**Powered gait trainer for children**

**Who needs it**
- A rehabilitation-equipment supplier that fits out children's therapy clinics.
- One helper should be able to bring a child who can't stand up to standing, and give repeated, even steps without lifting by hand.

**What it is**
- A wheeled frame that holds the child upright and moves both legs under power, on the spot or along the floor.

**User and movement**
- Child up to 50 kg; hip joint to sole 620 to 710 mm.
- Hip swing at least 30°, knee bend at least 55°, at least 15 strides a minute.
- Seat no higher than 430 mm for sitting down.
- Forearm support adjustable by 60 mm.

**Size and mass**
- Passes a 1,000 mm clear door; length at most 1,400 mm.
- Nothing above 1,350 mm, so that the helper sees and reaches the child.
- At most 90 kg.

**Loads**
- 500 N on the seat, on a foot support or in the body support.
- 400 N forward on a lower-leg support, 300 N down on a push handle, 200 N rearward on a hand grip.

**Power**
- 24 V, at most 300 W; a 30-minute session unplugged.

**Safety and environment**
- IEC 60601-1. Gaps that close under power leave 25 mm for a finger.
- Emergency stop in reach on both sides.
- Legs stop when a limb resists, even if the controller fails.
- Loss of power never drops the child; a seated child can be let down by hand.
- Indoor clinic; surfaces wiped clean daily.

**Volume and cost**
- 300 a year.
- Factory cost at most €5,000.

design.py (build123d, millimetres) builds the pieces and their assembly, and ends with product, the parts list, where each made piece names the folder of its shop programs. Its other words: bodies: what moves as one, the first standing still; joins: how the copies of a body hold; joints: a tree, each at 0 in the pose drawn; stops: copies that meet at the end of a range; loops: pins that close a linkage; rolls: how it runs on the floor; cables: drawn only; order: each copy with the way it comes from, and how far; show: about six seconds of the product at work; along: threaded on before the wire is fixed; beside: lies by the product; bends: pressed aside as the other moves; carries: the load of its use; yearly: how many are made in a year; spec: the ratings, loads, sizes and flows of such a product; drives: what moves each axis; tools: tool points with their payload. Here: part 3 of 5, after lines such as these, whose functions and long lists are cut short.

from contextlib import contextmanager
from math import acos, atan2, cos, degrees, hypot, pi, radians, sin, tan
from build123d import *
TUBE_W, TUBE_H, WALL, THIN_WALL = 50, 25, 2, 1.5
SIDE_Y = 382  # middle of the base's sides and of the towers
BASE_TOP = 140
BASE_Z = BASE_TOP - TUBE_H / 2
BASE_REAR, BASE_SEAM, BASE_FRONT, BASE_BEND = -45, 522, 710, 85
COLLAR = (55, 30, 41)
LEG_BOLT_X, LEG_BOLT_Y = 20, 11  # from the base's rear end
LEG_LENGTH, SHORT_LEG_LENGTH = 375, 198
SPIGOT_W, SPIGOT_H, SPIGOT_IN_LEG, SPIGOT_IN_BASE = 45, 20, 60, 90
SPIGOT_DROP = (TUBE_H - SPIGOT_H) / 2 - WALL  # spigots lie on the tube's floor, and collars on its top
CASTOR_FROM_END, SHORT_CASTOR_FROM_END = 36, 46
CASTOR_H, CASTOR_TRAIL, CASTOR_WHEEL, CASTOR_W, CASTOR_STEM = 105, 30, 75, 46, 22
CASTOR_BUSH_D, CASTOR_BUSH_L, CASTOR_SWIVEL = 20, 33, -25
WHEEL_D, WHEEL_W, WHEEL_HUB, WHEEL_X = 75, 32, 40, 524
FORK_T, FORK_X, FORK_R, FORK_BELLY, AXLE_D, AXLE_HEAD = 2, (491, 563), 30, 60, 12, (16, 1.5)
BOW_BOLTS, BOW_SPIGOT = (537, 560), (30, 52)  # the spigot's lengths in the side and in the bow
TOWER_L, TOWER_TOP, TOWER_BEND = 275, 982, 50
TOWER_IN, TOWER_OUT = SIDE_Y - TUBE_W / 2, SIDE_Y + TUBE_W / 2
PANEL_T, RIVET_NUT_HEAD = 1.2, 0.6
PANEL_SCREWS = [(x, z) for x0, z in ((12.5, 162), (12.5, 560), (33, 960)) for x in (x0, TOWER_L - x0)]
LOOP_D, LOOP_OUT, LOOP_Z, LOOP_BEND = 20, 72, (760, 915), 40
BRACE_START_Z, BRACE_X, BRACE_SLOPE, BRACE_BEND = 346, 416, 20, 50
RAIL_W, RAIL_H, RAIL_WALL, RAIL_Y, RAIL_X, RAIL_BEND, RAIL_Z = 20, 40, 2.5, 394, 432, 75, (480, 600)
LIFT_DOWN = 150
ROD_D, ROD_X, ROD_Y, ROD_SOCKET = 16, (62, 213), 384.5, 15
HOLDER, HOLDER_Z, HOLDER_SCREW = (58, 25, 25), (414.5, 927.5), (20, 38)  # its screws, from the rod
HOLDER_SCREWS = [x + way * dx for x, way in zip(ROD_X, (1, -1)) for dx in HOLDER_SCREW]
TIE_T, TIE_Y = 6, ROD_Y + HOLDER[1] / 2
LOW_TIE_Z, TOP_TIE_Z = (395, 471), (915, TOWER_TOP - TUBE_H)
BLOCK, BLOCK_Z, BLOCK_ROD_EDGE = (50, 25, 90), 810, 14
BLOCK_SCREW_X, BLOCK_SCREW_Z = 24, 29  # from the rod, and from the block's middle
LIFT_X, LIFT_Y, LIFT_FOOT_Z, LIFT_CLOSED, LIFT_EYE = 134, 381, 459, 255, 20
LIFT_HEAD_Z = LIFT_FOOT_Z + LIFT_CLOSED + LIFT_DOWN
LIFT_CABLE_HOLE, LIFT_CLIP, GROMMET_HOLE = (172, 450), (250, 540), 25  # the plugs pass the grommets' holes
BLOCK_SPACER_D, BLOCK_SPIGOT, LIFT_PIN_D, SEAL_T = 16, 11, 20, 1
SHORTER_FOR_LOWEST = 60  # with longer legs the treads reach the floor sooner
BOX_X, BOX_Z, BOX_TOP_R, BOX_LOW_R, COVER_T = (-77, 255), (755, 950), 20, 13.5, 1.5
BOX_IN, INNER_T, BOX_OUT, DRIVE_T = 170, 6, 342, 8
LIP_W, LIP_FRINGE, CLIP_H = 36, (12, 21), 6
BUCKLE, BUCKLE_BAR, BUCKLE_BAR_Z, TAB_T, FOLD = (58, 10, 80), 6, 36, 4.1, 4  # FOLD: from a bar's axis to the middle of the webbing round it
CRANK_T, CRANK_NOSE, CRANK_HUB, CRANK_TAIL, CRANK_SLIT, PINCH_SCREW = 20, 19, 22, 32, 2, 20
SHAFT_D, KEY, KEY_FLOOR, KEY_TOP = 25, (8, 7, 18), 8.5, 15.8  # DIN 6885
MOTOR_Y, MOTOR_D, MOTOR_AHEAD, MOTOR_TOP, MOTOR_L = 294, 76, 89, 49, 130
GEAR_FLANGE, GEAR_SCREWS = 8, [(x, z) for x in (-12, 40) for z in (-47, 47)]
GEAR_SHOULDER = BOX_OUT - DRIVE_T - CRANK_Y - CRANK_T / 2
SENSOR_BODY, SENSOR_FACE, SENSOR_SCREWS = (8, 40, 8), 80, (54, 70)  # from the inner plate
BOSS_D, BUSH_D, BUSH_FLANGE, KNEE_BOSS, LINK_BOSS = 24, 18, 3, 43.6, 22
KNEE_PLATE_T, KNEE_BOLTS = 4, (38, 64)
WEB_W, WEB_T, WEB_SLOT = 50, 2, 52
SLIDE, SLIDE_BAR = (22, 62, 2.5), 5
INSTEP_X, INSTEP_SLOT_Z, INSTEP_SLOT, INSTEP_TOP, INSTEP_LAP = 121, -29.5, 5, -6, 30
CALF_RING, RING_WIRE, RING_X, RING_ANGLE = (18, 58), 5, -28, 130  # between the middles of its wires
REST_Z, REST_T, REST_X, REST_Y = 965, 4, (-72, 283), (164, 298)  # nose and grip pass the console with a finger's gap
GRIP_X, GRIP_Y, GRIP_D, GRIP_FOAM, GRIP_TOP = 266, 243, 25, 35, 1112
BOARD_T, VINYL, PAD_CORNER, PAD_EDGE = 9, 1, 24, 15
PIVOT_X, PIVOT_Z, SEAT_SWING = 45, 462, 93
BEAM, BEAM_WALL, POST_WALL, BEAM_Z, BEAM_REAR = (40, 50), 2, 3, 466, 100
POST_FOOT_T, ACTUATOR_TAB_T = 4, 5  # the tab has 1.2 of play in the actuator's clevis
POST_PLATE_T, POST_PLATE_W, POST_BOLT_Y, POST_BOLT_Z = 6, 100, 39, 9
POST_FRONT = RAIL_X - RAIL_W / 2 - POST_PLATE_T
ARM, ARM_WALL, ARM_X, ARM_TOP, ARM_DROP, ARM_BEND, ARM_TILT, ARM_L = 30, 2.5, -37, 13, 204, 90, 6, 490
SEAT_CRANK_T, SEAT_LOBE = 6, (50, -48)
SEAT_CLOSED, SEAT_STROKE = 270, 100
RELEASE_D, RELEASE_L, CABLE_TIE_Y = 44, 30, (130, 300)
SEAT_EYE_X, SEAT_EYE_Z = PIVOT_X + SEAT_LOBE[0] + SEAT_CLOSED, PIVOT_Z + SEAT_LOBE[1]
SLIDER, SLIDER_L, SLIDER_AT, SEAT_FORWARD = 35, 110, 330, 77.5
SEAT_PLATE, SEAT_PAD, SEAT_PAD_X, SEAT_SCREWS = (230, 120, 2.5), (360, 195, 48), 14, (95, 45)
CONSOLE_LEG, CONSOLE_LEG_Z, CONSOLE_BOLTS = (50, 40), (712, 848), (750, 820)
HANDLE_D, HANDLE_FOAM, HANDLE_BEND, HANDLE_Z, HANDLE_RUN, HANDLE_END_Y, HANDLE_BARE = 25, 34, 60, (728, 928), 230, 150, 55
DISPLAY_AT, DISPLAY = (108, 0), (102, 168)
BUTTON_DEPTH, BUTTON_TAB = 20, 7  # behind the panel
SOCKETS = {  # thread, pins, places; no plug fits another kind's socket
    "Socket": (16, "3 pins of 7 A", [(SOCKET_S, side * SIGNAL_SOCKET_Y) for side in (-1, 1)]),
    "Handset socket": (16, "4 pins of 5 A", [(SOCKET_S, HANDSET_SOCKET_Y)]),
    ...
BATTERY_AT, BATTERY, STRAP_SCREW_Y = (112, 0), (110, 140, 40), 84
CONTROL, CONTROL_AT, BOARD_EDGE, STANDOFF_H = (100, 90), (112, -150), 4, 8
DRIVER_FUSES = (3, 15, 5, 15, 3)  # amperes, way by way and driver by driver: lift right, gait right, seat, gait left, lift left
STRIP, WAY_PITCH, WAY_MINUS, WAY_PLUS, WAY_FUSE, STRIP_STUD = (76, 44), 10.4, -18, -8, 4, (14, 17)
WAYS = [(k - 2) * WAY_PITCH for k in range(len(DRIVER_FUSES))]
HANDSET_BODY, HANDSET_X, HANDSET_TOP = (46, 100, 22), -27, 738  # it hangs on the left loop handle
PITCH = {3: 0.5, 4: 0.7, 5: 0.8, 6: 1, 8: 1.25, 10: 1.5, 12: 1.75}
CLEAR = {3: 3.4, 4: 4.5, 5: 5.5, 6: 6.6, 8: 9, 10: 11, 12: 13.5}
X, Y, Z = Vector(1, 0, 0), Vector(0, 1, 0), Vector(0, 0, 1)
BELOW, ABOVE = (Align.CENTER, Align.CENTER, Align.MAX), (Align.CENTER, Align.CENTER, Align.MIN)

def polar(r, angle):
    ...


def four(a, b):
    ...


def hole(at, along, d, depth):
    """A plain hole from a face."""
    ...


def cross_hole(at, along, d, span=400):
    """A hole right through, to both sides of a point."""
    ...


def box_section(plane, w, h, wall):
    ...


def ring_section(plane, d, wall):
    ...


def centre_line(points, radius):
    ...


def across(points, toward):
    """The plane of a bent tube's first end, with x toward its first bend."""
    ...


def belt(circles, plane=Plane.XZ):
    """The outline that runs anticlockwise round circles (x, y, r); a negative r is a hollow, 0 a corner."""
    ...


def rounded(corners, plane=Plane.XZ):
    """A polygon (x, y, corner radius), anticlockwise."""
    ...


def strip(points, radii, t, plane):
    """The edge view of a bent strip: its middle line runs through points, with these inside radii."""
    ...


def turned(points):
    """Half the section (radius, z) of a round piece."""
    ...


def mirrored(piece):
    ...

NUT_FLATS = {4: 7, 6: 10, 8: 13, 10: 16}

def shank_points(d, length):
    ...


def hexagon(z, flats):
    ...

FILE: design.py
def make_nut(d, high, collar=0):
    with BuildPart() as nut:
        extrude(hexagon(0, NUT_FLATS[d]), high)
        if collar:
            with Locations((0, 0, high)):
                Cone(0.47 * NUT_FLATS[d], 0.42 * NUT_FLATS[d], collar, align=ABOVE)
        cross_hole((0, 0, 0), Z, d)
    return nut.part


def make_ring(d, bore, length):
    """Washers, plain bushes, spring pins, standoffs and bearing rings."""
    with BuildPart() as ring:
        extrude(ring_section(Plane.XY, d, (d - bore) / 2), length)
    return ring.part


def make_rod(d, length, bore=0):
    with BuildPart() as rod:
        revolve(turned([*shank_points(d, length), (d / 2, -0.1 * d), (0.4 * d, 0), (0, 0)]), Axis.Z)
        if bore:
            hole((0, 0, 0), -Z, bore, length)
    return rod.part


def make_flanged(d, bore, length, flange, high):
    """Flanged bushes, tee nuts and rivet nuts: the flange stands on z = 0."""
    with BuildPart() as piece:
        revolve(turned([(bore / 2, -length), (d / 2 - 0.3, -length), (d / 2, 0.3 - length), (d / 2, 0), (flange / 2, 0), (flange / 2, high), (bore / 2, high)]), Axis.Z)
    return piece.part


def make_clinch_nut():
    with BuildPart() as nut:
        revolve(turned([(2, -0.9), (2.7, -0.9), (2.7, 0), (3.95, 0), (3.95, 2), (2, 2)]), Axis.Z)
    return nut.part


def make_key():
    with BuildPart() as key:
        with BuildSketch():
            SlotOverall(KEY[2], KEY[0], rotation=90)
        extrude(amount=KEY[1])
    return key.part


def make_grommet():
    t, r = COVER_T / 2, GROMMET_HOLE / 2
    with BuildPart() as grommet:
        revolve(turned([(4.5, -t - 2.5), (r + 2, -t - 2.5), (r + 2, -t), (r, -t), (r, t), (r + 2, t), (r + 2, t + 2.5), (4.5, t + 2.5)]), Axis.Z)
    return grommet.part


def make_rubber_foot():
    with BuildPart() as foot:
        revolve(turned([(0, BOX_Z[1] - REST_Z), (8, BOX_Z[1] - REST_Z), (10, 0), (0, 0)]), Axis.Z)
    return foot.part


def make_tube_plug(w, h, wall):
    with BuildPart() as plug:
        with BuildSketch():
            RectangleRounded(w, h, wall + 1)
        extrude(amount=4)
        fillet(plug.edges().group_by(Axis.Z)[-1], 2)
        extrude(box_section(Plane.XY.offset(-15), w - 2 * wall + 0.06, h - 2 * wall + 0.06, 1.5), 15)
    return plug.part


def make_round_plug(d):
    r = d / 2 - WALL + 0.03
    with BuildPart() as plug:
        revolve(turned([(r - 1.5, -14), (r, -14), (r, 0), (d / 2, 0), (d / 2, 2.5), (d / 2 - 1.5, 4), (0, 4), (0, 0), (r - 1.5, 0)]), Axis.Z)
    return plug.part


def make_head_cap():
    with BuildPart() as cap:
        Cylinder(18, 11, align=ABOVE)
        fillet(cap.edges().group_by(Axis.Z)[-1], 5)
        hole((0, 0, 0), Z, 18, 8.5)
    return cap.part


def make_nut_cap(d, high, m, room, skirt=0):
    """A plastic cap that is pushed over a nut."""
    with BuildPart() as cap:
        Cylinder(d / 2, high, align=ABOVE)
        fillet(cap.edges().group_by(Axis.Z)[-1], min(6, d / 4))
        extrude(hexagon(0, NUT_FLATS[m] - 0.06), room, mode=Mode.SUBTRACT)
        if skirt:
            hole((0, 0, 0), Z, 25, skirt)
    return cap.part


def make_star_knob(stud):
    """DIN 6336, 40 across, with an M8 stud."""
    with BuildPart() as knob:
        with BuildSketch(Plane.XY.offset(13)):
            Circle(20)
            with PolarLocations(23, 7):
                Circle(6.5, mode=Mode.SUBTRACT)
            fillet(vertices(), 2.5)
        extrude(amount=13)
        revolve(turned([*shank_points(8, stud), (4, 0), (7, 0), (8, 9), (13, 13), (0, 13)]), Axis.Z)
    return knob.part


# ================================================================ bought units
CASTOR_AXLE = (-CASTOR_TRAIL, 0, CASTOR_WHEEL / 2 - CASTOR_H)


def make_castor_stem():
    with BuildPart() as stem:
        revolve(turned([(0, -20), (9, -20), (9, -16), (6, -16), (6, -8), (20, -8), (20, -5), (12, -3), (12, 0), (6, 0), (6, CASTOR_STEM - 1), (5, CASTOR_STEM), (0, CASTOR_STEM)]), Axis.Z)
    return stem.part


def make_castor_hood():
    x, _, z = CASTOR_AXLE
    with BuildPart() as hood:
        extrude(rounded([(x - 34, z - 32, 33), (x + 30, z - 32, 33), (12, -46, 25), (27, -38, 6), (27, -8.1, 3), (-44, -8.1, 8), (-48, -30, 8), (x - 34, z + 20, 16)]), CASTOR_W / 2, both=True)
        extrude(rounded([(-70, -CASTOR_W / 2, 10), (26, -CASTOR_W / 2, 22), (26, CASTOR_W / 2, 22), (-70, CASTOR_W / 2, 10)], Plane.XY), CASTOR_H, both=True, mode=Mode.INTERSECT)
        cross_hole(CASTOR_AXLE, Y, CASTOR_WHEEL + 5, 27)
        revolve(turned([(0, -20.1), (9.1, -20.1), (9.1, -15.9), (6.05, -15.9), (6.05, 0), (0, 0)]), Axis.Z, mode=Mode.SUBTRACT)
        with Locations(CASTOR_AXLE):
            Cylinder(4, CASTOR_W, rotation=(90, 0, 0))
    return hood.part


def make_castor_pedal():
    with BuildPart() as pedal:
        extrude(rounded([(-99, -46, 5), (-70, -33, 20), (-48, -26, 0), (-41.9, -26, 0), (-41.9, -11, 0), (-52, -8, 6), (-68, -20, 15), (-104, -32, 5)]), 16, both=True)
        add(make_castor_hood(), mode=Mode.SUBTRACT)
    return pedal.part


def make_castor_cap(d):
    with BuildPart() as cap:
        revolve(turned([(0, 0), (d / 2, 0), (d / 2 - 1, 1.2), (0, 1.6)]), Axis.Z)
    return cap.part


def make_tyre(d, width, bore):
    with BuildPart() as tyre:
        Cylinder(d / 2, width)
        fillet(tyre.edges().filter_by(GeomType.CIRCLE), width / 4)
        cross_hole((0, 0, 0), Z, bore)
    return tyre.part


def make_wheel_centre():
    half = [(6, WHEEL_HUB / 2), (15, WHEEL_HUB / 2), (15, 4), (21, 4), (21, WHEEL_W / 2), (25, WHEEL_W / 2)]
    with BuildPart() as centre:
        revolve(turned(half + [(r, -z) for r, z in half[::-1]]), Axis.Z)
    return centre.part

def make_gear_case_left():
    """A worm stage at the motor, and a spur stage to the output. The origin lies on the output axis, in the mounting face."""
    mid, (x0, z0), (x1, z1) = MOTOR_Y - BOX_OUT + DRIVE_T, GEAR_SCREWS[0], GEAR_SCREWS[-1]
    with BuildPart() as case:
        extrude(belt([(0, 0, 38), (MOTOR_AHEAD + 10, -22, 14), (MOTOR_AHEAD + 10, 22, 14)]), GEAR_SHOULDER - 1, dir=-Y)
        extrude(belt([(x0, z0, 8), (x1, z0, 8), (x1, z1, 8), (x0, z1, 8)]), GEAR_FLANGE, dir=-Y)
        with Locations((MOTOR_AHEAD, mid, -MOTOR_TOP)):
            Cylinder(24, 24, align=ABOVE)
            Cylinder(MOTOR_D / 2, 6, align=BELOW)
        extrude(belt([(0, 0, 30), (MOTOR_AHEAD + 10, -22, 10), (MOTOR_AHEAD + 10, 22, 10)]), 6, dir=-Y, mode=Mode.SUBTRACT)  # the mounting face is a rim
        hole((0, -10, 0), -Y, 30.06, GEAR_SHOULDER)
        hole((0, mid + 10.1, 0), -Y, 44.2, 20.2)
        for x, z in GEAR_SCREWS:
            hole((x, 0, z), -Y, CLEAR[6], GEAR_FLANGE)
    return case.part


def make_gear_case_right():
    return mirrored(make_gear_case_left())


def make_gear_shaft():
    """Along z from the mounting face, with the keyway toward x."""
    r, end, mid = SHAFT_D / 2 - 0.005, GEAR_SHOULDER + CRANK_T - 0.3, BOX_OUT - DRIVE_T - MOTOR_Y
    with BuildPart() as shaft:
        revolve(turned([(0, 12), (15, 12), (15, mid - 10), (22, mid - 10), (22, mid + 10), (15, mid + 10), (15, GEAR_SHOULDER), (r, GEAR_SHOULDER), (r, end - 0.5), (r - 0.5, end), (0, end)]), Axis.Z)
        with BuildSketch(Plane.YZ.offset(KEY_FLOOR)):
            with Locations((0, GEAR_SHOULDER + KEY[2] / 2 + 0.2)):
                SlotOverall(KEY[2], KEY[0], rotation=90)
        extrude(amount=KEY[1], mode=Mode.SUBTRACT)
    return shaft.part


def make_motor_can():
    with BuildPart() as can:
        Cylinder(MOTOR_D / 2, MOTOR_L, align=BELOW)
        with Locations(Plane((MOTOR_D / 2 - 2, 0, -10), z_dir=X)):
            Cylinder(6, 7, align=ABOVE)  # gland for the power and encoder leads
        with Locations(Plane((0, 0, 18 - MOTOR_L), z_dir=X)):
            Cylinder(7, MOTOR_D + 3)  # brush caps
    return can.part


def make_motor_encoder():
    with BuildPart() as cap:
        Cylinder(MOTOR_D / 2, 20, align=BELOW)
        fillet(cap.edges().group_by(Axis.Z)[0], 3)
        extrude(hexagon(-20, 6), 8, mode=Mode.SUBTRACT)  # a key in the shaft's end winds the leg straight without power
    return cap.part


def make_index_sensor():
    """Its cable enters the end toward y = 0; the sensing face looks down from the far end."""
    w, long, high = SENSOR_BODY
    with BuildPart() as sensor:
        with Locations((0, (long - w) / 2 - SENSOR_FACE, 0)):
            Box(*SENSOR_BODY, align=ABOVE)
        hole((0, -SENSOR_FACE, 0), Z, 6.5, 0.1)
        for y in SENSOR_SCREWS:
            hole((0, -y, high), -Z, 3, 7)
    return sensor.part


def actuator_rod(closed, d, foot):
    with BuildPart() as rod:
        revolve(turned([(0, foot), (d / 2, foot), (d / 2, closed + d / 2 - 2), (d / 2 - 2, closed + d / 2), (0, closed + d / 2)]), Axis.Z)
        cross_hole((0, 0, closed), Y, 10.2)
    return rod.part


def make_lift_housing():
    with BuildPart() as housing:
        with BuildSketch(Plane.XY.offset(14)):
            with Locations((19, 0)):
                SlotCenterToCenter(38, 36)
        extrude(amount=30)
        with Locations((0, 0, 44)):
            Cylinder(16.5, LIFT_CLOSED - 64, align=ABOVE)
        with Locations((38, 0, 44)):
            Cylinder(17, 58, align=ABOVE)
        Box(LIFT_EYE, LIFT_EYE, 14, align=ABOVE)
        Cylinder(LIFT_EYE / 2, LIFT_EYE, rotation=(90, 0, 0))
        cross_hole((0, 0, 0), Y, 10.2)
        hole((0, 0, 44), Z, LIFT_EYE + 0.2, LIFT_CLOSED)
    return housing.part


def make_lift_rod():
    return actuator_rod(LIFT_CLOSED, LIFT_EYE, 44)


def make_seat_housing():
    with BuildPart() as housing:
        with Locations((-6, 0, 52)):
            Box(64, 56, 68)
        fillet(housing.edges(), 8)
        with Locations((0, 0, 80)):
            Cylinder(19, SEAT_CLOSED - 110, align=ABOVE)
        Box(28, 28, 20, align=ABOVE)
        Cylinder(14, 28, rotation=(90, 0, 0))
        cross_hole((0, 0, 0), Y, 10.2)
        with Locations((0, 0, -2)):
            Box(60, 6.2, 30, mode=Mode.SUBTRACT)
        hole((0, 0, 80), Z, 25.2, SEAT_CLOSED)
    return housing.part


def make_seat_motor():
    with BuildPart() as motor:
        with Locations(Plane((-38, 0, 52), z_dir=-X)):
            Cylinder(27, 95, align=ABOVE)
        fillet(motor.edges().group_by(Axis.X)[0], 5)
    return motor.part


def make_seat_rod():
    return actuator_rod(SEAT_CLOSED, 25, 80)


def make_grip_foam():
    with BuildPart() as grip:
        Cylinder(GRIP_FOAM / 2, GRIP_TOP - REST_Z - REST_T - 8, align=BELOW)
        fillet(grip.edges().group_by(Axis.Z)[-1], 3)
        hole((0, 0, -4), -Z, GRIP_D - 1, 200)
    return grip.part


def make_handle_foam():
    """From the handle's upper corner: x runs down the slope, y inward."""
    line = [(HANDLE_RUN - HANDLE_BARE, 0, 0), (0, 0, 0), (0, SIDE_Y - HANDLE_END_Y, 0)]
    with BuildPart() as foam:
        sweep(ring_section(across(line, Y), HANDLE_FOAM, (HANDLE_FOAM - HANDLE_D + 1) / 2), centre_line(line, HANDLE_BEND))
    return foam.part


def make_display():
    with BuildPart() as display:
        with BuildSketch():
            RectangleRounded(DISPLAY[0] + 12, DISPLAY[1] + 12, 3)
        extrude(amount=1.2)
        with BuildSketch():
            RectangleRounded(*DISPLAY, 2)
        extrude(amount=-14)
    return display.part


def make_push_button(mushroom):
    head = [(9, 3), (9, 7), (15, 7), (15, 11), (12, 13), (0, 14)] if mushroom else [(11, 3), (11, 6), (9, 7.5), (0, 8)]
    with BuildPart() as button:
        revolve(turned([(0, -BUTTON_DEPTH), (9, -BUTTON_DEPTH), (9, -16), (11, -16), (11, 0), (14.5, 0), (14, 3), *head]), Axis.Z)
        with Locations((-5, 0, -BUTTON_DEPTH), (5, 0, -BUTTON_DEPTH)):
            Box(0.8, 4.8, BUTTON_TAB, align=BELOW)
    return button.part


def make_rocker_switch():
    with BuildPart() as switch:
        Box(21, 15, 2, align=ABOVE)
        Box(19, 12.7, 11, align=BELOW)
        extrude(rounded([(-8.3, 2, 0), (8.3, 2, 0), (8.3, 5, 0), (0, 3.1, 0), (-8.3, 3, 0)]), 5, both=True)
        with Locations((-3.5, 0, -11), (3.5, 0, -11)):
            Box(0.8, 4.8, 6, align=BELOW)
    return switch.part


def make_gx_socket(d):
    r = d / 2
    with BuildPart() as socket:
        revolve(turned([(0, -12), (r - 3, -12), (r - 3, -7.5), (r, -7.5), (r, -2.5), (r + 1.5, -2.5), (r + 1.5, 0), (r, 0), (r, 11.5), (r - 1.4, 11.5), (r - 1.4, 0.5), (0, 0.5)]), Axis.Z)
    return socket.part


def make_gx_nut(d):
    with BuildPart() as nut:
        extrude(hexagon(0, d + 2), 2)
        cross_hole((0, 0, 0), Z, d)
    return nut.part


def make_gx_plug(d):
    """The origin is that of its socket."""
    r = d / 2
    with BuildPart() as plug:
        revolve(turned([(0, 1), (r - 1.55, 1), (r - 1.55, 11.5), (r, 11.5), (r, 4.5), (r + 1.5, 4.5), (r + 1.5, 15), (r + 0.5, 15), (r + 0.5, 27), (r - 2, 32), (r - 2, 40), (3.6, 40), (3.6, 30), (0, 30)]), Axis.Z)
    return plug.part


def make_gx_cap():
    with BuildPart() as cap:
        revolve(turned([(0, 11.5), (8, 11.5), (8, 4.5), (9.5, 4.5), (9.5, 13), (8.5, 14), (0, 14)]), Axis.Z)
    return cap.part


def make_battery():
    with BuildPart() as battery:
        Box(*BATTERY, align=ABOVE)
        fillet(battery.edges(), 3)
    return battery.part


def tabbed_block(size):
    with BuildPart() as block:
        Box(*size, align=ABOVE)
        with Locations((19, 0, 0)):
            Box(14, 14, 2, align=ABOVE)
        cross_hole((20, 0, 0), Z, CLEAR[4])
    return block.part


def make_relay():
    return tabbed_block((28, 28, 26))


def make_fuse_holder():
    return tabbed_block((28, 16, 24))


def make_terminal_strip():
    """One stud feeds all five fuses, the other the minus bar; each way has a plus screw behind its fuse, and a minus screw."""
    with BuildPart() as terminals:
        Box(*STRIP, 3, align=ABOVE)
        Box(len(WAYS) * WAY_PITCH + 2, STRIP[1], 8, align=ABOVE)
        with Locations((0, (WAY_MINUS + WAY_PLUS) / 2, 8)):
            with GridLocations(WAY_PITCH, 0, len(WAYS) + 1, 1):
                Box(2, 18, 6, align=ABOVE)
        with Locations(*[(x, y, 8) for x in WAYS for y in (WAY_MINUS, WAY_PLUS)], *[(side * STRIP_STUD[0], STRIP_STUD[1], 8) for side in (-1, 1)]):
            Cylinder(3.2, 3, align=ABOVE)
        with Locations(*[(x, WAY_FUSE, 8) for x in WAYS]):
            add(make_blade_fuse(), mode=Mode.SUBTRACT)
        for x in (-33, 33):
            cross_hole((x, 0, 0), Z, CLEAR[4])
    return terminals.part


def make_blade_fuse():
    """ISO 8820-3, mini."""
    with BuildPart() as fuse:
        Box(3.8, 10.9, 8.8, align=ABOVE)
        with Locations((0, -4.05, 0), (0, 4.05, 0)):
            Box(0.8, 2.8, 7.5, align=BELOW)
    return fuse.part


def webbing_bar(end):
    """The round bar in a buckle's end, and the window behind it."""
    with Locations((0, 0, end * BUCKLE_BAR_Z)):
        Box(WEB_W + 1, BUCKLE[1], 14, mode=Mode.SUBTRACT)
        Cylinder(BUCKLE_BAR / 2, WEB_W + 2, rotation=(0, 90, 0))


def make_buckle_socket():
    w, t, long = BUCKLE
    with BuildPart() as socket:
        extrude(rounded([(-w / 2, -10, 3), (w / 2, -10, 3), (w / 2, long / 2, 2), (-w / 2, long / 2, 2)]), t / 2, both=True)
        webbing_bar(1)
        with Locations((0, 0, -10)):
            Box(w - 10, t - 4, 34, align=ABOVE, mode=Mode.SUBTRACT)
        for side in (-1, 1):
            cross_hole((side * (w / 2 + 3), 0, 12), Y, 22)
    return socket.part


def make_buckle_tongue():
    w, t, long = BUCKLE
    with BuildPart() as tongue:
        extrude(rounded([(-w / 2, -long / 2, 2), (w / 2, -long / 2, 2), (w / 2, -10, 3), (-w / 2, -10, 3)]), t / 2, both=True)
        webbing_bar(-1)
        with Locations(*[(x, 0, -10) for x in (8 - w / 2, 0, w / 2 - 8)]):
            Box(5, t - 4.4, 30, align=ABOVE)
    return tongue.part


def make_calf_ring():
    """One long side lies on the z axis."""
    with BuildPart() as ring:
        with BuildSketch(Plane.XZ, mode=Mode.PRIVATE) as course:
            RectangleRounded(*CALF_RING, RING_WIRE, align=(Align.MIN, Align.CENTER))
        with BuildSketch():
            Circle(RING_WIRE / 2)
        sweep(path=course.sketch.wire())
    return ring.part


def make_strap_slide():
    """It lies on a cheek of the foot tray, over the heel strap's slot."""
    with BuildPart() as slide:
        with BuildSketch():
            RectangleRounded(*SLIDE[:2], 6)
            with GridLocations(SLIDE_BAR + INSTEP_SLOT, 0, 2, 1):
                Rectangle(INSTEP_SLOT, WEB_SLOT, mode=Mode.SUBTRACT)
        extrude(amount=SLIDE[2])
    return slide.part


def make_cable_clip():
    """Stands on z = 0; the cable runs along x."""
    with BuildPart() as clip:
        Box(16, 16, 1.5, align=ABOVE)
        with Locations((0, 0, CLIP_H)):
            Cylinder(5, 6, rotation=(0, 90, 0))
        cross_hole((0, 0, CLIP_H), X, 7)
    return clip.part


def make_cable_tie():
    """Round a front rail, and a 6 mm cable behind it."""
    r, cable = RAIL_WALL + 1, (-RAIL_W / 2 - 3, 0)
    x, z = RAIL_W / 2 - r, RAIL_H / 2 - r
    with BuildPart() as tie:
        for t, mode in ((1.2, Mode.ADD), (0, Mode.SUBTRACT)):
            extrude(belt([(-x, -z, r + t), (x, -z, r + t), (x, z, r + t), (-x, z, r + t), (*cable, 3 + t)]), 2.4, both=True, mode=mode)
        with Locations((0, 0, -RAIL_H / 2 - 0.6)):
            Box(7, 8, 5, align=BELOW)
    return tie.part


def make_handset():
    with BuildPart() as handset:
        Box(HANDSET_BODY[0], HANDSET_BODY[2], HANDSET_BODY[1], align=BELOW)
        fillet(handset.edges().filter_by(Axis.Y), 7)
        with Locations(Plane((0, 0, -HANDSET_BODY[1]), z_dir=-Z)):
            Cone(6, 4, 25, align=ABOVE)
        y, top = LOOP_D / 2 + 1.7, LOOP_Z[0] + LOOP_D / 2 + 1.5 - HANDSET_TOP
        extrude(strip([(5, -3), (y, 6), (y, top), (-y, top), (-y, top - 12.5)], [2, LOOP_D / 2, LOOP_D / 2], 3, Plane.YZ), 5, both=True)  # hook
    return handset.part


def make_handset_key():
    with BuildPart() as key:
        revolve(turned([(0, 0), (5.5, 0), (5, 1.5), (0, 2)]), Axis.Z)
    return key.part


# ================================================================ where each copy lies, in the order of assembly
PIECES, PLACES, BODIES, JOINS, ORDER = {}, {}, {"frame": []}, [], []
JOINTS, LOOPS, STOPS, DRIVES, BENDS, STEPS = [], [], [], [], [], [ORDER]
SIDES = ((-1, "right"), (1, "left"))
STEEL, ALU, ALU_SHEET, WHITE = "mild steel S235", "aluminium 6061-T6", "aluminium 5052-H32", "white paint"


def made(material, finish, *names, **more):
    for name in names:
        PIECES[name] = {"folder": name.lower().replace(" ", "_"), "material": material, "finish": finish, **more}


def bought(name, what, material=None, finish=None, grams=None, *threads, **more):
    given = {"bought": what, "material": material, "finish": finish, "grams": grams, "threads": list(threads), **more}
    PIECES[name] = {key: value for key, value in given.items() if value}


def thread(male, d, start, end, pitch=None):
    start, end = ((0, 0, p) if isinstance(p, (int, float)) else p for p in (start, end))
    return {"male": male, "d": d, "pitch": pitch or PITCH[d], "from": list(start), "to": list(end)}


made(STEEL, WHITE, "Base side", "Base bow", "Leg collar", "Rear leg", "Leg spigot", "Short leg", "Castor bush", "Bow spigot", "Fork half left", "Fork half right", "Wheel axle", "Tower hoop", "Brace", "Loop handle", "Low tie", "Top tie", "Hoop sleeve", "Rail sleeve")
made(STEEL, WHITE, "Hip hub", "Hip lever", "Thigh stem", "Thigh tube", "Knuckle cheek", "Knuckle wrap", "Knee boss", "Link tube", "Link boss", "Link stud", "Knee lever", "Knee plate")
made(STEEL, WHITE, "Shank tube left", "Shank tube right", "Strap guide", "Rest post", "Grip tube", "Seat fork", "Seat hood", "Arm drum", "Actuator tab", "Seat arm", "Seat crank")
made(STEEL, WHITE, "Seat slider", "Seat plate", "Post foot")
made(ALU_SHEET, WHITE, "Console top", "Console rim", "Console back", "Console floor", "Console tab", "Console leg cap")
made(ALU_SHEET, "black paint", "Cuff shell", "Cuff block")
made(ALU, "dark grey paint", "Cuff boss")
made(STEEL, "black paint", "Cross tube", "Cross plate", "Sling clamp")
made("structural steel S355", "zinc steel", "Crank", "Return crank", "Coupler")
made("structural steel S355", WHITE, "Front rail", "Post plate", "Seat post", "Seat beam", "Cuff arm", "Rest plate left", "Rest plate right", "Push handle left", "Push handle right")
made(STEEL, "zinc steel", "Bearing spacer", "Boss plate")
made("steel C45", "zinc steel", "Hip axle", "Lift pin", "Lift stud", "Ankle bush")
made("alloy steel 42CrMo4", "blackened steel", "Crank pin", "Coupler pin", "Lever pin")
made("alloy steel 42CrMo4", "zinc steel", "Knee stop")
made("free-cutting steel 11SMnPb30", "zinc steel", "Axle spacer")
made(ALU, "aluminium", "Rod holder", "Guide block", "Block spacer", "Spacer bar", "Floor block", "Post guide", "Post sleeve")
made(ALU, WHITE, "Drive plate", "Inner plate left", "Inner plate right", "Link stem", "Shank bar", "Console leg")
made(ALU_SHEET, WHITE, "Outer panel", "Inner panel", "Box cover", "Box hatch", "Box floor", "Floor strip", "Foot tray left", "Foot tray right")
made(ALU_SHEET, "aluminium", "Sensor bracket", "Battery strap", "Cross shim")
made("rubber", "grey rubber", "Slot seal", "Long lip", "Short lip", "Tread")
made("plywood", "plywood", "Arm board", "Seat board")
made("plywood", "black paint", "Pelvic board")
made("foam", "grey foam", "Arm foam", "Seat foam", "Pelvic foam")
made("foam", "#0b0c10 fabric", "Side pad", "Sling pad", "Cuff liner", "Heel pad")  # closed-cell neoprene foam, faced with vinyl-coated cloth
made("felt", "#0b0c10 fabric", "Cuff cover")  # orthopaedic felt, faced with vinyl-coated cloth and sealed at its cut edges
made("fabric", "#5f5d5c fabric", "Arm cover", "Seat cover")  # vinyl-coated cloth
made("fabric", "#0b0d18 fabric", "Pelvic cover", "Pelvic sling", "Front belt", "Rear belt")  # vinyl-coated cloth
made("fabric", "#0b0d18 fabric", "Sling hanger", "Sling tab", "Waist strap", "Belt keeper")
made("fabric", "#0b0d18 fabric", "Heel strap", "Instep strap", "Instep flap", "Left calf strap", "Right calf strap", "Ring tab")
made("FR4", "green", "Driver board", "Control board")

CASTOR, WHEEL = "hooded medical swivel castor 75 x 24, M12 stem, total-lock pedal, 60 kg", "solid wheel 75 x 32, bore 12, plain bearing, rubber, 70 kg"
GEAR_MOTOR = "worm gear motor 24 V 100 W 6 A, worm and spur gearbox 100:1 self-locking, 20 rpm, 24 N m rated, 50 N m peak, shaft 25 in two 6006 for 3400 N overhung, with Hall encoder and hand-wind socket"
LIFT = "electric linear actuator 24 V, 1500 N, 6 mm/s, 1.5 A, stroke 150, self-locking, push only (anti-trap), with end switches and Hall sensor"
SEAT_LIFT = "electric linear actuator 24 V, 6000 N, 5 mm/s, 4 A, stroke 100, self-locking, push only (anti-trap), with end switches, Hall sensor and manual lowering collar"
STOP, START, HANDSET = "low-profile short-body emergency stop, 22 mm, 30 mm flat mushroom, twist release, 1 NC, 3 A", "push button 22 mm, green, momentary, 1 NO", "wired handset with ten keys and a hook"
bought("Castor stem", CASTOR, "zinc steel", "zinc steel", 80, thread(True, 12, 0, CASTOR_STEM))
bought("Castor hood", CASTOR, "PA6", "#e6e6ea plastic", 170)
bought("Castor pedal", CASTOR, "PA6", "#3a3a3c plastic", 18)
bought("Castor hub cap", CASTOR, "PA6", "black plastic", 1)
bought("Castor rivet cap", CASTOR, "PA6", "black plastic", 0.2)
bought("Castor wheel", CASTOR, "rubber", "dark grey rubber", 100)
bought("Wheel centre", WHEEL, "PA6", "black plastic", 45)
bought("Wheel tread", WHEEL, "rubber", "black rubber", 90)
for _, hand in SIDES:
    bought(f"Gear case {hand}", GEAR_MOTOR, "aluminium A380", "aluminium", 1400)
bought("Gear shaft", GEAR_MOTOR, "steel C45", "steel", 500)
bought("Motor can", GEAR_MOTOR, "steel", "#4a4a48 paint", 1750)
bought("Motor encoder", GEAR_MOTOR, "ABS", "#4a4a48 plastic", 60)
bought("Lift housing", LIFT, "aluminium and zinc", "aluminium", 760)
bought("Lift rod", LIFT, "stainless steel", "chrome", 320)
bought("Seat actuator housing", SEAT_LIFT, "aluminium and zinc", "aluminium", 820)
bought("Seat actuator motor", SEAT_LIFT, "steel", "black paint", 600)
bought("Seat actuator rod", SEAT_LIFT, "stainless steel", "chrome", 470)
bought("Seat release collar", SEAT_LIFT, "PA6", "black plastic", 15)
bought("Bearing outer ring", "BEARING 6004")
bought("Bearing inner ring", "BEARING 6004")
bought("Guide rod", "hardened and ground hollow shaft 16 h6, bore 10, cut to 518", "hardened shaft steel", "chrome", 498)
bought("Guide bush", "wrapped composite bush 16 x 18 x 20, PTFE-lined", "bronze", "bronze", 8)
bought("Link bush", "wrapped composite bush 20 x 23 x 15, PTFE-lined", "bronze", "bronze", 11)
bought("Link washer", "composite thrust washer 20 x 36 x 1.5, PTFE-lined", "bronze", "bronze", 8)
bought("Coupler bush", "flanged wrapped composite bush 16 x 18 x 12, flange 24 x 1, PTFE-lined", "bronze", "bronze", 6)
bought("Coupler washer", "composite thrust washer 16 x 30 x 1.5, PTFE-lined", "bronze", "bronze", 6)
bought("Coupler spring pin", "spring pin ISO 8752 4 x 28", "spring steel", "blackened steel", 1.7)
bought("Post bush", "plain polymer bush 16 x 18 x 15, self-lubricating", "acetal (POM)", "black plastic", 1.2)
bought("Pivot bush", "flanged sintered bush 12 x 18 x 12, flange 24 x 3", "sintered bronze", "bronze", 15)
bought("Rivet nut", "thin-sheet rivet nut M5 x 12.5, small head, zinc-plated", "zinc steel", "zinc steel", 1.6, thread(False, 5, -6.4, -11.9))
bought("Rivet nut M8", "thin-sheet rivet nut M8 x 16, small head, knurled, zinc-plated", "zinc steel", "zinc steel", 4.6, thread(False, 8, -6.5, -15.5))
bought("Tee nut", "tee nut M6 x 9, four prongs, steel", "mild steel", "zinc steel", 3.8, thread(False, 6, -7.7, 1.3))
bought("Crank key", "parallel key DIN 6885 A 8 x 7 x 18", "steel C45", "steel", 7)
bought("Crank spring pin", "spring pin ISO 8752 5 x 36", "spring steel", "blackened steel", 3.4)
bought("Stop pin", "spring pin ISO 8752 6 x 24", "spring steel", "blackened steel", 3.2)
bought("Ankle pin", "spring pin ISO 8752 8 x 30", "spring steel", "blackened steel", 7)
bought("Cuff pin", "spring pin ISO 8752 8 x 16", "spring steel", "blackened steel", 3.7)
bought("Thrust washer", "spacer 8.4 x 16 x 10, nylon", "PA6", "white plastic", 1.7)
bought("Weld nut", "weld nut DIN 929 M8", "mild steel S235", WHITE, 5, thread(False, 8, 0, 6.5))
bought("Large washer M5", "large washer ISO 7093 M5", "zinc steel", "zinc steel", 1.5)
bought("Shim ring", "shim ring DIN 988 12 x 18 x 1.5", "steel", "steel", 1.7)
bought("Washer M6", "ISO7089 M6")
bought("Strap slide", "three-bar slide for 50 mm webbing, steel", "steel", "blackened steel", 18)
bought("Cuff binding", "self-adhesive vinyl-faced foam edging 18 x 8, cut to 1000", "foam", "#0b0d18 fabric", 18)
bought("Calf ring", "welded rectangular ring for 50 mm webbing, 5 mm wire, 1500 N", "steel", "blackened steel", 22)
bought("Washer M8", "ISO7089 M8")
bought("Large washer M6", "large washer ISO 7093 M6", "zinc steel", "zinc steel", 2.8)
bought("Large washer M8", "large washer ISO 7093 M8", "zinc steel", "zinc steel", 6.2)
bought("Nylon washer", "NYLON M12")
bought("Clinch nut", "CLINCH M4")
bought("Standoff", f"STANDOFF M3x{STANDOFF_H}")
bought("Rest buffer", "self-adhesive rubber buffer 20 x 15", "rubber", "black rubber", 5)
bought("Grommet", "split grommet for a 25 hole in 1.5 sheet, bore 9", "rubber", "black rubber", 4)
bought("Leg plug", "tube end plug for tube 50 x 25", "polyethylene", "white plastic", 8)
bought("Arm plug", "tube end plug for tube 30 x 30", "polyethylene", "black plastic", 6)
bought("Post plug", "tube end plug for tube 50 x 40 x 3", "polyethylene", "white plastic", 12)
bought("Beam plug", "tube end plug for tube 50 x 40 x 2", "polyethylene", "white plastic", 12)
bought("Handle plug", "tube end plug for tube dia. 25", "polyethylene", "white plastic", 3)
bought("Rest post plug", "tube end plug for tube dia. 16", "polyethylene", "white plastic", 1.2)
bought("Knee head cap", "push-on cap 36 for a screw head of 18", "polyethylene", "black plastic", 5)
bought("Knee nut cap", "push-on cap 36 for an M10 nut", "polyethylene", "white plastic", 6)
bought("Nut cap", "push-on cap for an M8 nut", "polyethylene", "white plastic", 2)
bought("Grip foam", "foam hand grip 24 x 35 x 135, closed end", "foam", "#121316 foam", 14)
bought("Handle foam", "foam sleeve 24 x 34 x 385", "foam", "#121316 foam", 30)
for stud in (16, 25):
    bought(f"Star knob M8x{stud}", f"star knob 40, M8x{stud} stud, DIN 6336", "PA6-GF30", "black plastic", 30, thread(True, 8, 0, -stud))
bought("Display", "7 inch touch display module 5 V 2 W, serial, with its board and adhesive bezel", "glass", "#3c3e42 plastic", 280)
bought("Stop button", STOP, "PA6", "red plastic", 40, thread(True, 22, -16, -0.5, 1.5))
bought("Start button", START, "PA6", "green plastic", 30, thread(True, 22, -16, -0.5, 1.5))
bought("Button nut", "fixing ring M22 x 1.5 for push buttons", "PA6", "grey plastic", 3, thread(False, 22, 0, 6, 1.5))
bought("Power switch", "SWITCH rocker", finish="grey plastic")
SOCKET_NUTS, PLUGS = {16: "Socket nut", 20: "Motor socket nut"}, {name: name.replace("Socket", "Plug").replace("socket", "plug") for name in SOCKETS}
for d, name in SOCKET_NUTS.items():
    bought(name, f"panel nut M{d} x 1", "brass", "nickel", d / 10, thread(False, d, 0, 2, 1))
for name, (d, pins, _) in SOCKETS.items():
    bought(name, f"GX aviation connector, {d} mm panel socket, keyed, 125 V, {pins}", "zinc alloy", "nickel", {16: 12, 20: 19}[d], thread(True, d, 0, 11.5, 1))
    if name == "Charge socket":
        PLUGS[name] = "Charge cap"
        bought("Charge cap", "screw cap M16 x 1", "zinc alloy", "nickel", 7, thread(False, d, 4.5, 11.5, 1))
    else:
        bought(PLUGS[name], f"GX aviation plug GX{d}, keyed, 7 mm cable, {pins}", "zinc alloy", "nickel", {16: 23, 20: 34}[d], thread(False, d, 4.5, 11.5, 1))
bought("Battery", "lithium-ion battery pack 7S 25.2 V 7 Ah, 30 A, with protection board, thermistor and separate charge port", "ABS", "blue plastic", 1150)
bought("Motor relay", "power relay 24 V coil, 40 A normally open, with mounting tab", "PA6", "black plastic", 35)
bought("Logic fuse holder", "blade fuse holder with 2 A fuse and mounting tab", "PA6", "black plastic", 15)
bought("Fuse holder", "blade fuse holder with 20 A fuse and mounting tab", "PA6", "black plastic", 15)
bought("Charge fuse holder", "blade fuse holder with 5 A fuse and mounting tab", "PA6", "black plastic", 15)
bought("Terminal strip", "terminal strip for 5 mini blade fuses, 30 A, with a common plus stud, a minus stud, and a plus and a minus screw in each way", "PA6", "black plastic", 70)
for amperes in sorted(set(DRIVER_FUSES)):
    bought(f"Fuse {amperes} A", f"mini blade fuse {amperes} A 32 V, ISO 8820-3", "PA6", {3: "#8a4fb0 plastic", 5: "#c8a060 plastic", 15: "blue plastic"}[amperes], 0.5)
bought("Index sensor", "inductive proximity sensor 8 x 8 x 40, 5-30 V, NPN, side sensing, range 2.5", "brass", "nickel", 12, *[thread(False, 3, (0, -y, 8), (0, -y, 1)) for y in SENSOR_SCREWS])
BUCKLE_NAME = "dual-adjust side-release buckle for 50 mm webbing, acetal, 2000 N"
bought("Buckle socket", BUCKLE_NAME, "acetal (POM)", "black plastic", 17)
bought("Buckle tongue", BUCKLE_NAME, "acetal (POM)", "black plastic", 15)
bought("Cable clip", "self-adhesive cable clip for 5 to 7 mm", "PA6", "white plastic", 1)
bought("Cable tie", "cable tie 4.8 x 200", "PA6", "black plastic", 1, flexible=True)
bought("Handset", HANDSET, "ABS", "#d8d8d6 plastic", 110)
bought("Handset key", HANDSET, "silicone", "#3c86c8 plastic", 0.3)


def at(x, y, z, z_dir=Z, x_dir=None):
    """A place: its origin and the ways of its own z and x."""
    return Location(Plane((x, y, z), x_dir=x_dir or (Y if abs(Vector(z_dir).X) > 0.9 else X), z_dir=z_dir))


def way_of(place, way=Z):
    return (place * Pos(way)).position - place.position


def lay(name, place, body="frame"):
    PLACES.setdefault(name, []).append(place)
    BODIES.setdefault(body, []).append(f"{name}-{len(PLACES[name])}")
    return BODIES[body][-1]


def step(copies, way=None, travel=60, **more):
    STEPS[-1].append({"put": copies, **({"from": list(way), "travel": travel} if way else {}), **more})


def put(name, place, body="frame", way=None, travel=60, **joins):
    """Adds a copy in a step of its own; weld=, press= and so on name the copies that it is joined to."""
    copy = lay(name, place, body)
    step([copy], way, travel, **{word: joins.pop(word) for word in ("path", "along", "in_place") if word in joins})
    for how, others in joins.items():
        JOINS.extend([copy, other, how] for other in ([others] if isinstance(others, str) else others))
    return copy


@contextmanager
def group(name, way=None, travel=60, **more):
    STEPS.append([])
    yield
    steps = STEPS.pop()
    STEPS[-1].append({"group": name, "steps": steps})
    step(["@" + name], way, travel, **more)


def screw(kind, d, length, place, body="frame", washer=None, travel=0, aside=None):
    """A screw whose head bears at place; washer: its name and thickness; aside: the side that it is brought from."""
    if washer:
        put(washer[0], place, body, way_of(place), travel or 10)
        place = place * Pos(0, 0, washer[1])
    name = f"{kind} M{d}x{length}"
    bought(name, {"Button screw": "ISO7380", "Cap screw": "ISO4762", "Countersunk screw": "ISO10642"}[kind] + f" M{d}x{length}", finish="zinc steel" if kind == "Button screw" else None)
    if aside:
        return put(name, place, body, path=[list(way_of(place) * (length + 10)), list(aside)])
    return put(name, place, body, way_of(place), travel or length + 3)


def nut(d, place, body="frame", travel=20):
    bought(f"Nyloc nut M{d}", f"ISO10511 M{d}")
    return put(f"Nyloc nut M{d}", place, body, way_of(place), travel)


def bolt(kind, d, length, place, grip, body="frame"):
    """A screw through grip, with a nyloc nut behind."""
    return screw(kind, d, length, place, body), nut(d, place * at(0, 0, -grip, -Z), body, length - grip + 1)


def pivot_screw(d, length, place, body, seat=0, washer=None):
    """A shoulder screw with its nut; seat: how far beyond the shoulder the nut bears."""
    name, m = f"Shoulder screw {d}x{length}", d - 2
    bought(name, f"ISO 7379 fit bolt, shoulder {d} x {length}, thread M{m}", "alloy steel 12.9", "blackened steel", round(d * d * (length + 25) * 0.0062), thread(True, m, -length, -length - {10: 13, 12: 16}[d]))
    pin = put(name, place, body, way_of(place), length + 20)
    if washer:
        put(washer[0], place * at(0, 0, washer[1] - length - seat, -Z), body, -way_of(place), 22)
    return pin, nut(m, place * at(0, 0, -length - seat, -Z), body, 18)


def joint(name, kind, on, moves, point, axis, span=None, **more):
    JOINTS.append({"name": name, "type": kind, "on": on, "moves": moves, "at": list(point), "axis": list(axis), **({"range": list(span)} if span else {}), **more})


def castor(place, bodies):
    """Stem, hood and wheel, on these three bodies."""
    parts = [lay("Castor stem", place, bodies[0]), lay("Castor hood", place, bodies[1]), lay("Castor pedal", place, bodies[1]), lay("Castor wheel", place * at(*CASTOR_AXLE, Y), bodies[2])]
    for side in (-1, 1):
        parts.append(lay("Castor hub cap", place * at(CASTOR_AXLE[0], side * CASTOR_W / 2, CASTOR_AXLE[2], Y * side), bodies[1]))
        parts.append(lay("Castor rivet cap", place * at(CASTOR_AXLE[0] + 7, side * CASTOR_W / 2, CASTOR_AXLE[2] + 36, Y * side), bodies[1]))
    step(parts, -Z, CASTOR_STEM + 5)
    return parts[3]


def pad(name, place, holes, body):
    """Board, tee nuts, foam and cover, upholstered on the bench."""
    up = way_of(place)
    board = put(f"{name} board", place, body)
    for x, y in holes:
        put("Tee nut", place * Pos(x, y, BOARD_T), body, up, 15, press=board)
    foam = put(f"{name} foam", place, body, up, 20, glue=board)
    return put(f"{name} cover", place, body, up, 90, glue=[foam, board])  # the vinyl is also turned under the board and stapled


def bushes(place, length, boss, body):
    """Two flanged bushes in a boss that runs along z from place."""
    for end in (place * at(0, 0, 0, -Z), place * Pos(0, 0, length)):
        put("Pivot bush", end, body, way_of(end), 15, press=boss)


# ---------------------------------------------------------------- welded frame
hoops, rails = {}, {}
for s, hand in SIDES:
    y = s * SIDE_Y
    side = put("Base side", Pos(BASE_REAR, y, BASE_Z), way=-X)
    put("Leg collar", Pos(BASE_REAR, y, BASE_Z - SPIGOT_DROP), way=-X, weld=side)
    put("Bow spigot", Pos(BASE_SEAM, s * (TOWER_OUT - WALL - SPIGOT_W / 2), BASE_Z - SPIGOT_DROP), way=X, weld=side)
    half = put("Fork half left", Pos(WHEEL_X, y, WHEEL_D / 2), way=-Z, weld=side)
    put("Fork half right", Pos(WHEEL_X, y, WHEEL_D / 2), way=-Z, weld=[side, half])
    hoops[s] = hoop = put("Tower hoop", Pos(0, y, BASE_TOP), way=Z, weld=side)
    for z in CONSOLE_BOLTS:
        put("Hoop sleeve", at(TOWER_L - TUBE_H / 2, y, z, X), way=X, travel=30, weld=hoop)
    put("Brace", Pos(TOWER_L, y, BRACE_START_Z), way=X + Z, weld=[hoop, side])
    loop_handle = put("Loop handle", Pos(0, y, LOOP_Z[0]), way=-X, weld=hoop)
    put("Low tie", Pos(TOWER_L / 2, s * (TIE_Y + TIE_T / 2), LOW_TIE_Z[0]), way=Y * s, weld=hoop)
    put("Top tie", Pos(TOWER_L / 2, s * (TIE_Y + TIE_T / 2), TOP_TIE_Z[0]), way=Y * s, weld=hoop)
for z in RAIL_Z:
    rails[z] = rail = put("Front rail", Pos(TOWER_L, 0, z), way=X, weld=list(hoops.values()))
    for y, dz in four(POST_BOLT_Y, POST_BOLT_Z):
        put("Rail sleeve", at(RAIL_X, y, z + dz, X), way=X, travel=30, weld=rail)
for s, hand in SIDES:
    for x, z in PANEL_SCREWS:
        for y, out in ((TOWER_IN, -s), (TOWER_OUT, s)):
            put("Rivet nut", at(x, s * y, z, Y * out), way=Y * out, travel=20, crimp=hoops[s])
put("Base bow", Pos(BASE_SEAM, 0, BASE_Z), way=X)

# ---------------------------------------------------------------- rear legs and wheels
TYRES, leg_end = [], BASE_REAR - LEG_LENGTH
for s, hand in SIDES:
    y, x = s * SIDE_Y, leg_end + CASTOR_FROM_END
    swivel = Location((x, y, CASTOR_H), (0, 0, CASTOR_SWIVEL))
    with group(f"rear leg {hand}", -X, SPIGOT_IN_BASE + 20):
        leg = put("Rear leg", Pos(leg_end, y, BASE_Z))
        put("Leg spigot", Pos(BASE_REAR, y, BASE_Z - SPIGOT_DROP), way=X, travel=80, weld=leg)
        put("Castor bush", Pos(x, y, CASTOR_H), way=-Z, weld=leg)
        put("Leg plug", at(leg_end, y, BASE_Z, -X), way=-X, press=leg)
        TYRES.append([f"rear wheel {hand}", castor(swivel, ("frame", f"castor {hand}", f"rear wheel {hand}"))])
    joint(f"castor swivel {hand}", "hinge", "frame", f"castor {hand}", (x, y, CASTOR_H), Z)
    joint(f"rear wheel {hand}", "hinge", f"castor {hand}", f"rear wheel {hand}", (swivel * Pos(*CASTOR_AXLE)).position, way_of(swivel, Y))
    for dy in (-LEG_BOLT_Y, LEG_BOLT_Y):
        bolt("Button screw", 8, 40, Pos(BASE_REAR + LEG_BOLT_X, y + dy, BASE_TOP + WALL), COLLAR[1])
    for x in BOW_BOLTS:
        head = at(x, s * TOWER_OUT, BASE_Z, Y * s)
        put("Nut cap", head * at(0, 0, -TUBE_W, -Z), way=Y * -s, travel=20, press=bolt("Button screw", 8, 60, head, TUBE_W)[1])
    hub = at(WHEEL_X, y, WHEEL_D / 2, Y * s)
    wheel = [lay(name, hub, f"front wheel {hand}") for name in ("Wheel centre", "Wheel tread")]
    step(wheel, -Z, 80)
    for out in (-1, 1):
        put("Nylon washer", hub * at(0, 0, out * (TUBE_W / 2 - FORK_T), Z * -out), way=-Z)
    put("Wheel axle", hub * Pos(0, 0, TUBE_W / 2), way=Y * s)
    screw("Button screw", 6, 12, hub * at(0, 0, -TUBE_W / 2, -Z), washer=("Large washer M6", 1.6))
    joint(f"front wheel {hand}", "hinge", "frame", f"front wheel {hand}", (WHEEL_X, y, WHEEL_D / 2), Y)
    TYRES.append([f"front wheel {hand}", wheel[1]])

# ---------------------------------------------------------------- seat
pivot, post_x = Pos(PIVOT_X, 0, PIVOT_Z), POST_FRONT - BEAM[0] / 2
with group("seat beam", -X):
    post = put("Seat post", Pos(post_x, 0, BEAM_Z - BEAM[0] / 2 + POST_FOOT_T))
    post_foot = put("Post foot", Pos(post_x, 0, BEAM_Z - BEAM[0] / 2), way=-Z, weld=post)
    put("Post plate", Pos(POST_FRONT, 0, sum(RAIL_Z) / 2), way=X, weld=post)
    beam = put("Seat beam", Pos(BEAM_REAR, 0, BEAM_Z), way=-X, weld=[post, post_foot])
    forks = [put("Seat fork", pivot * Pos(0, s * (BEAM[1] + KNEE_PLATE_T) / 2, 0), way=Y * s, weld=beam) for s in (-1, 1)]
    put("Seat hood", pivot, way=Z, weld=[beam, *forks])
    put("Actuator tab", Pos(SEAT_EYE_X, 0, SEAT_EYE_Z), way=-Z, weld=[post_foot, beam])
    put("Post plug", Pos(post_x, 0, RAIL_Z[1] + RAIL_H / 2), way=Z, press=post)
for z0 in RAIL_Z:
    for y, z in four(POST_BOLT_Y, POST_BOLT_Z):
        bolt("Button screw", 6, 35, at(RAIL_X + RAIL_W / 2, y, z0 + z, X), RAIL_W + POST_PLATE_T)
on_arm = pivot * Location((ARM_X, 0, -ARM_DROP), (0, ARM_TILT, 0))
with group("seat arm", -Z):
    arm = put("Seat arm", pivot, "seat arm")
    cranks = [put("Seat crank", pivot * Pos(0, s * (ARM + SEAT_CRANK_T) / 2, 0), "seat arm", Y * s, weld=arm) for s in (-1, 1)]
    boss = pivot * at(0, -KNEE_BOSS / 2, 0, Y)
    arm_boss = put("Knee boss", boss, "seat arm", Y, weld=cranks)
    put("Arm drum", pivot, "seat arm", Z - X, weld=cranks)
    bushes(boss, KNEE_BOSS, arm_boss, "seat arm")
    put("Arm plug", on_arm * at(-ARM_L, 0, 0, -X), "seat arm", way_of(on_arm, -X), press=arm)
pivot_screw(12, 60, pivot * at(0, -BEAM[1] / 2 - KNEE_PLATE_T, 0, -Y), "frame", washer=("Shim ring", 1.5))
ram = at(SEAT_EYE_X, 0, SEAT_EYE_Z, -X, Z)
seat_drive = [lay("Seat actuator housing", ram, "seat actuator"), lay("Seat actuator motor", ram, "seat actuator"), lay("Seat actuator rod", ram, "seat actuator rod")]

step(seat_drive + [lay("Seat release collar", ram * Pos(0, 0, SEAT_CLOSED - 30 - RELEASE_L), "seat actuator")], -Z, 100)
pivot_screw(10, 30, at(SEAT_EYE_X, -15, SEAT_EYE_Z, -Y), "frame", 1.6, ("Washer M8", 1.6))
pivot_screw(10, 40, pivot * at(SEAT_LOBE[0], -ARM / 2 - SEAT_CRANK_T, SEAT_LOBE[1], -Y), "seat arm", 3.6, ("Washer M8", 1.6))
slider = on_arm * Pos(-SLIDER_AT, 0, ARM / 2 + WALL - SLIDER / 2)
up, seat_plate = way_of(slider), slider * Pos(SEAT_PAD_X, 0, SLIDER / 2)
with group("seat", way_of(slider, -X), 380):
    tube = put("Seat slider", slider, "seat")
    put("Seat plate", seat_plate, "seat", up, weld=tube)
    put("Weld nut", slider * at(0, 0, -SLIDER / 2, -Z), "seat", -up, weld=tube)
    with group("seat pad", up):
        seat = pad("Seat", seat_plate * Pos(0, 0, SEAT_PLATE[2]), four(*SEAT_SCREWS), "seat")
    for x, y in four(*SEAT_SCREWS):
        screw("Button screw", 6, 12, seat_plate * at(x, y, 0, -Z), "seat")
knob = put("Star knob M8x16", on_arm * at(-SLIDER_AT, 0, -ARM / 2 - 16, -Z), "seat", -up, 20)
joint("seat swing", "hinge", "frame", "seat arm", pivot.position, Y, (0, SEAT_SWING))
joint("seat actuator swing", "hinge", "frame", "seat actuator", ram.position, Y, (-6, 2))
joint("seat drive", "slide", "seat actuator", "seat actuator rod", ram.position, -X, (0, SEAT_STROKE), holds_by=seat_drive[::2])
joint("seat slide", "slide", "seat arm", "seat", slider.position, way_of(slider, -X), (-SEAT_FORWARD, 220), comes_out=True, holds_by=[knob, arm])
STOPS.append({"joint": "seat slide", "at": -SEAT_FORWARD, "between": [seat, arm]})
LOOPS.append({"between": ["seat actuator rod", "seat arm"], "at": [PIVOT_X + SEAT_LOBE[0], 0, SEAT_EYE_Z], "axis": [0, 1, 0]})
DRIVES.append({"joint": "seat drive", "by": [seat_drive[0], seat_drive[2]], "rated": 6000, "peak": 6000, "speed": 5, "brake": True})

# ---------------------------------------------------------------- lifts
lifts, seals, riders = {}, {}, {-1: [], 1: []}
for s, hand in SIDES:
    inward, rod_y = Y * -s, s * ROD_Y
    for x, turn in zip(ROD_X, (0, 180)):
        with group(f"guide {hand} {x}", inward, 80):
            put("Rod holder", Location((x, rod_y, HOLDER_Z[0]), (0, 0, turn)))
            put("Guide rod", Pos(x, rod_y, HOLDER_Z[1] - HOLDER[2] / 2 + ROD_SOCKET), way=Z, travel=30)
            with group(f"guide block {hand} {x}", Z, 200):
                block = put("Guide block", Location((x, rod_y, BLOCK_Z), (0, 0, turn)), "carriage")
                for end in (-1, 1):
                    put("Guide bush", at(x, rod_y, BLOCK_Z + end * BLOCK[2] / 2, Z * -end), "carriage", Z * end, 30, press=block)
                    spacer = put("Block spacer", at(x + polar(BLOCK_SCREW_X, turn)[0], s * BOX_OUT, BLOCK_Z + end * BLOCK_SCREW_Z, -inward), "carriage", inward, 15, press=block)
                    riders[s].append(spacer)
            put("Rod holder", Location((x, rod_y, HOLDER_Z[1]), (180, 0, turn)), way=Z, travel=30)
    for x in HOLDER_SCREWS:
        for z in HOLDER_Z:
            screw("Cap screw", 6, 35, at(x, s * (ROD_Y - HOLDER[1] / 2), z, inward), washer=("Washer M6", 1.6), travel=70)
    foot = Pos(LIFT_X, s * LIFT_Y, LIFT_FOOT_Z)
    with group(f"lift {hand}", inward):
        lifts[s] = [lay("Lift housing", foot), lay("Lift rod", foot * Pos(0, 0, LIFT_DOWN), "carriage")]
        step(lifts[s])
        put("Lift stud", at(LIFT_X, s * TIE_Y, LIFT_FOOT_Z, inward), way=-inward, travel=30)
        screw("Button screw", 6, 12, at(LIFT_X, s * (LIFT_Y - LIFT_EYE / 2), LIFT_FOOT_Z, inward), washer=("Large washer M6", 1.6))
    screw("Button screw", 6, 20, at(LIFT_X, s * (TIE_Y + TIE_T), LIFT_FOOT_Z, -inward))  # this and the head's screw free the actuator, behind the outer panel
    panel_y = TOWER_IN - RIVET_NUT_HEAD - PANEL_T
    with group(f"inner panel {hand}", inward):
        panel = put("Inner panel", Pos(0, s * (panel_y + PANEL_T / 2), BASE_TOP))
        seals[s] = put("Slot seal", Pos(0, s * (panel_y + PANEL_T + SEAL_T / 2), 0), way=-inward, travel=15, glue=panel)
        put("Cable clip", at(LIFT_CLIP[0], s * panel_y, LIFT_CLIP[1], inward, Z), way=inward, travel=15, glue=panel)
        put("Grommet", at(LIFT_CABLE_HOLE[0], s * (panel_y + PANEL_T / 2), LIFT_CABLE_HOLE[1], Y), way=inward, travel=15)
    for x, z in PANEL_SCREWS:
        screw("Button screw", 5, 16, at(x, s * panel_y, z, inward))
joint("lift", "slide", "frame", "carriage", (LIFT_X, -LIFT_Y, LIFT_HEAD_Z), Z, (-LIFT_DOWN, 0), holds_by=lifts[-1], after={f"shank length {hand}": SHORTER_FOR_LOWEST for _, hand in SIDES})
DRIVES.append({"joint": "lift", "by": lifts[-1], "rated": 3000, "peak": 3000, "speed": 6, "brake": True})

# ---------------------------------------------------------------- hip boxes
plate_y, inner_plates, covers, lips = BOX_OUT - DRIVE_T, {}, {}, {}


def in_plane(point, y, z_dir):
    """A place in a leg's plane whose own y is the product's."""
    return at(point.X, y, point.Z, z_dir, Y.cross(z_dir))


def cross_pinned(name, place, web, t, body):
    """A pin of the coupler, pressed into a web of thickness t, and the spring pin through both."""
    stud = put(name, place, body, -way_of(place), 35, press=web)
    put("Coupler spring pin", place * at(-14, 0, t / 2, X), body, way_of(place, X), 35, press=[web, stud])
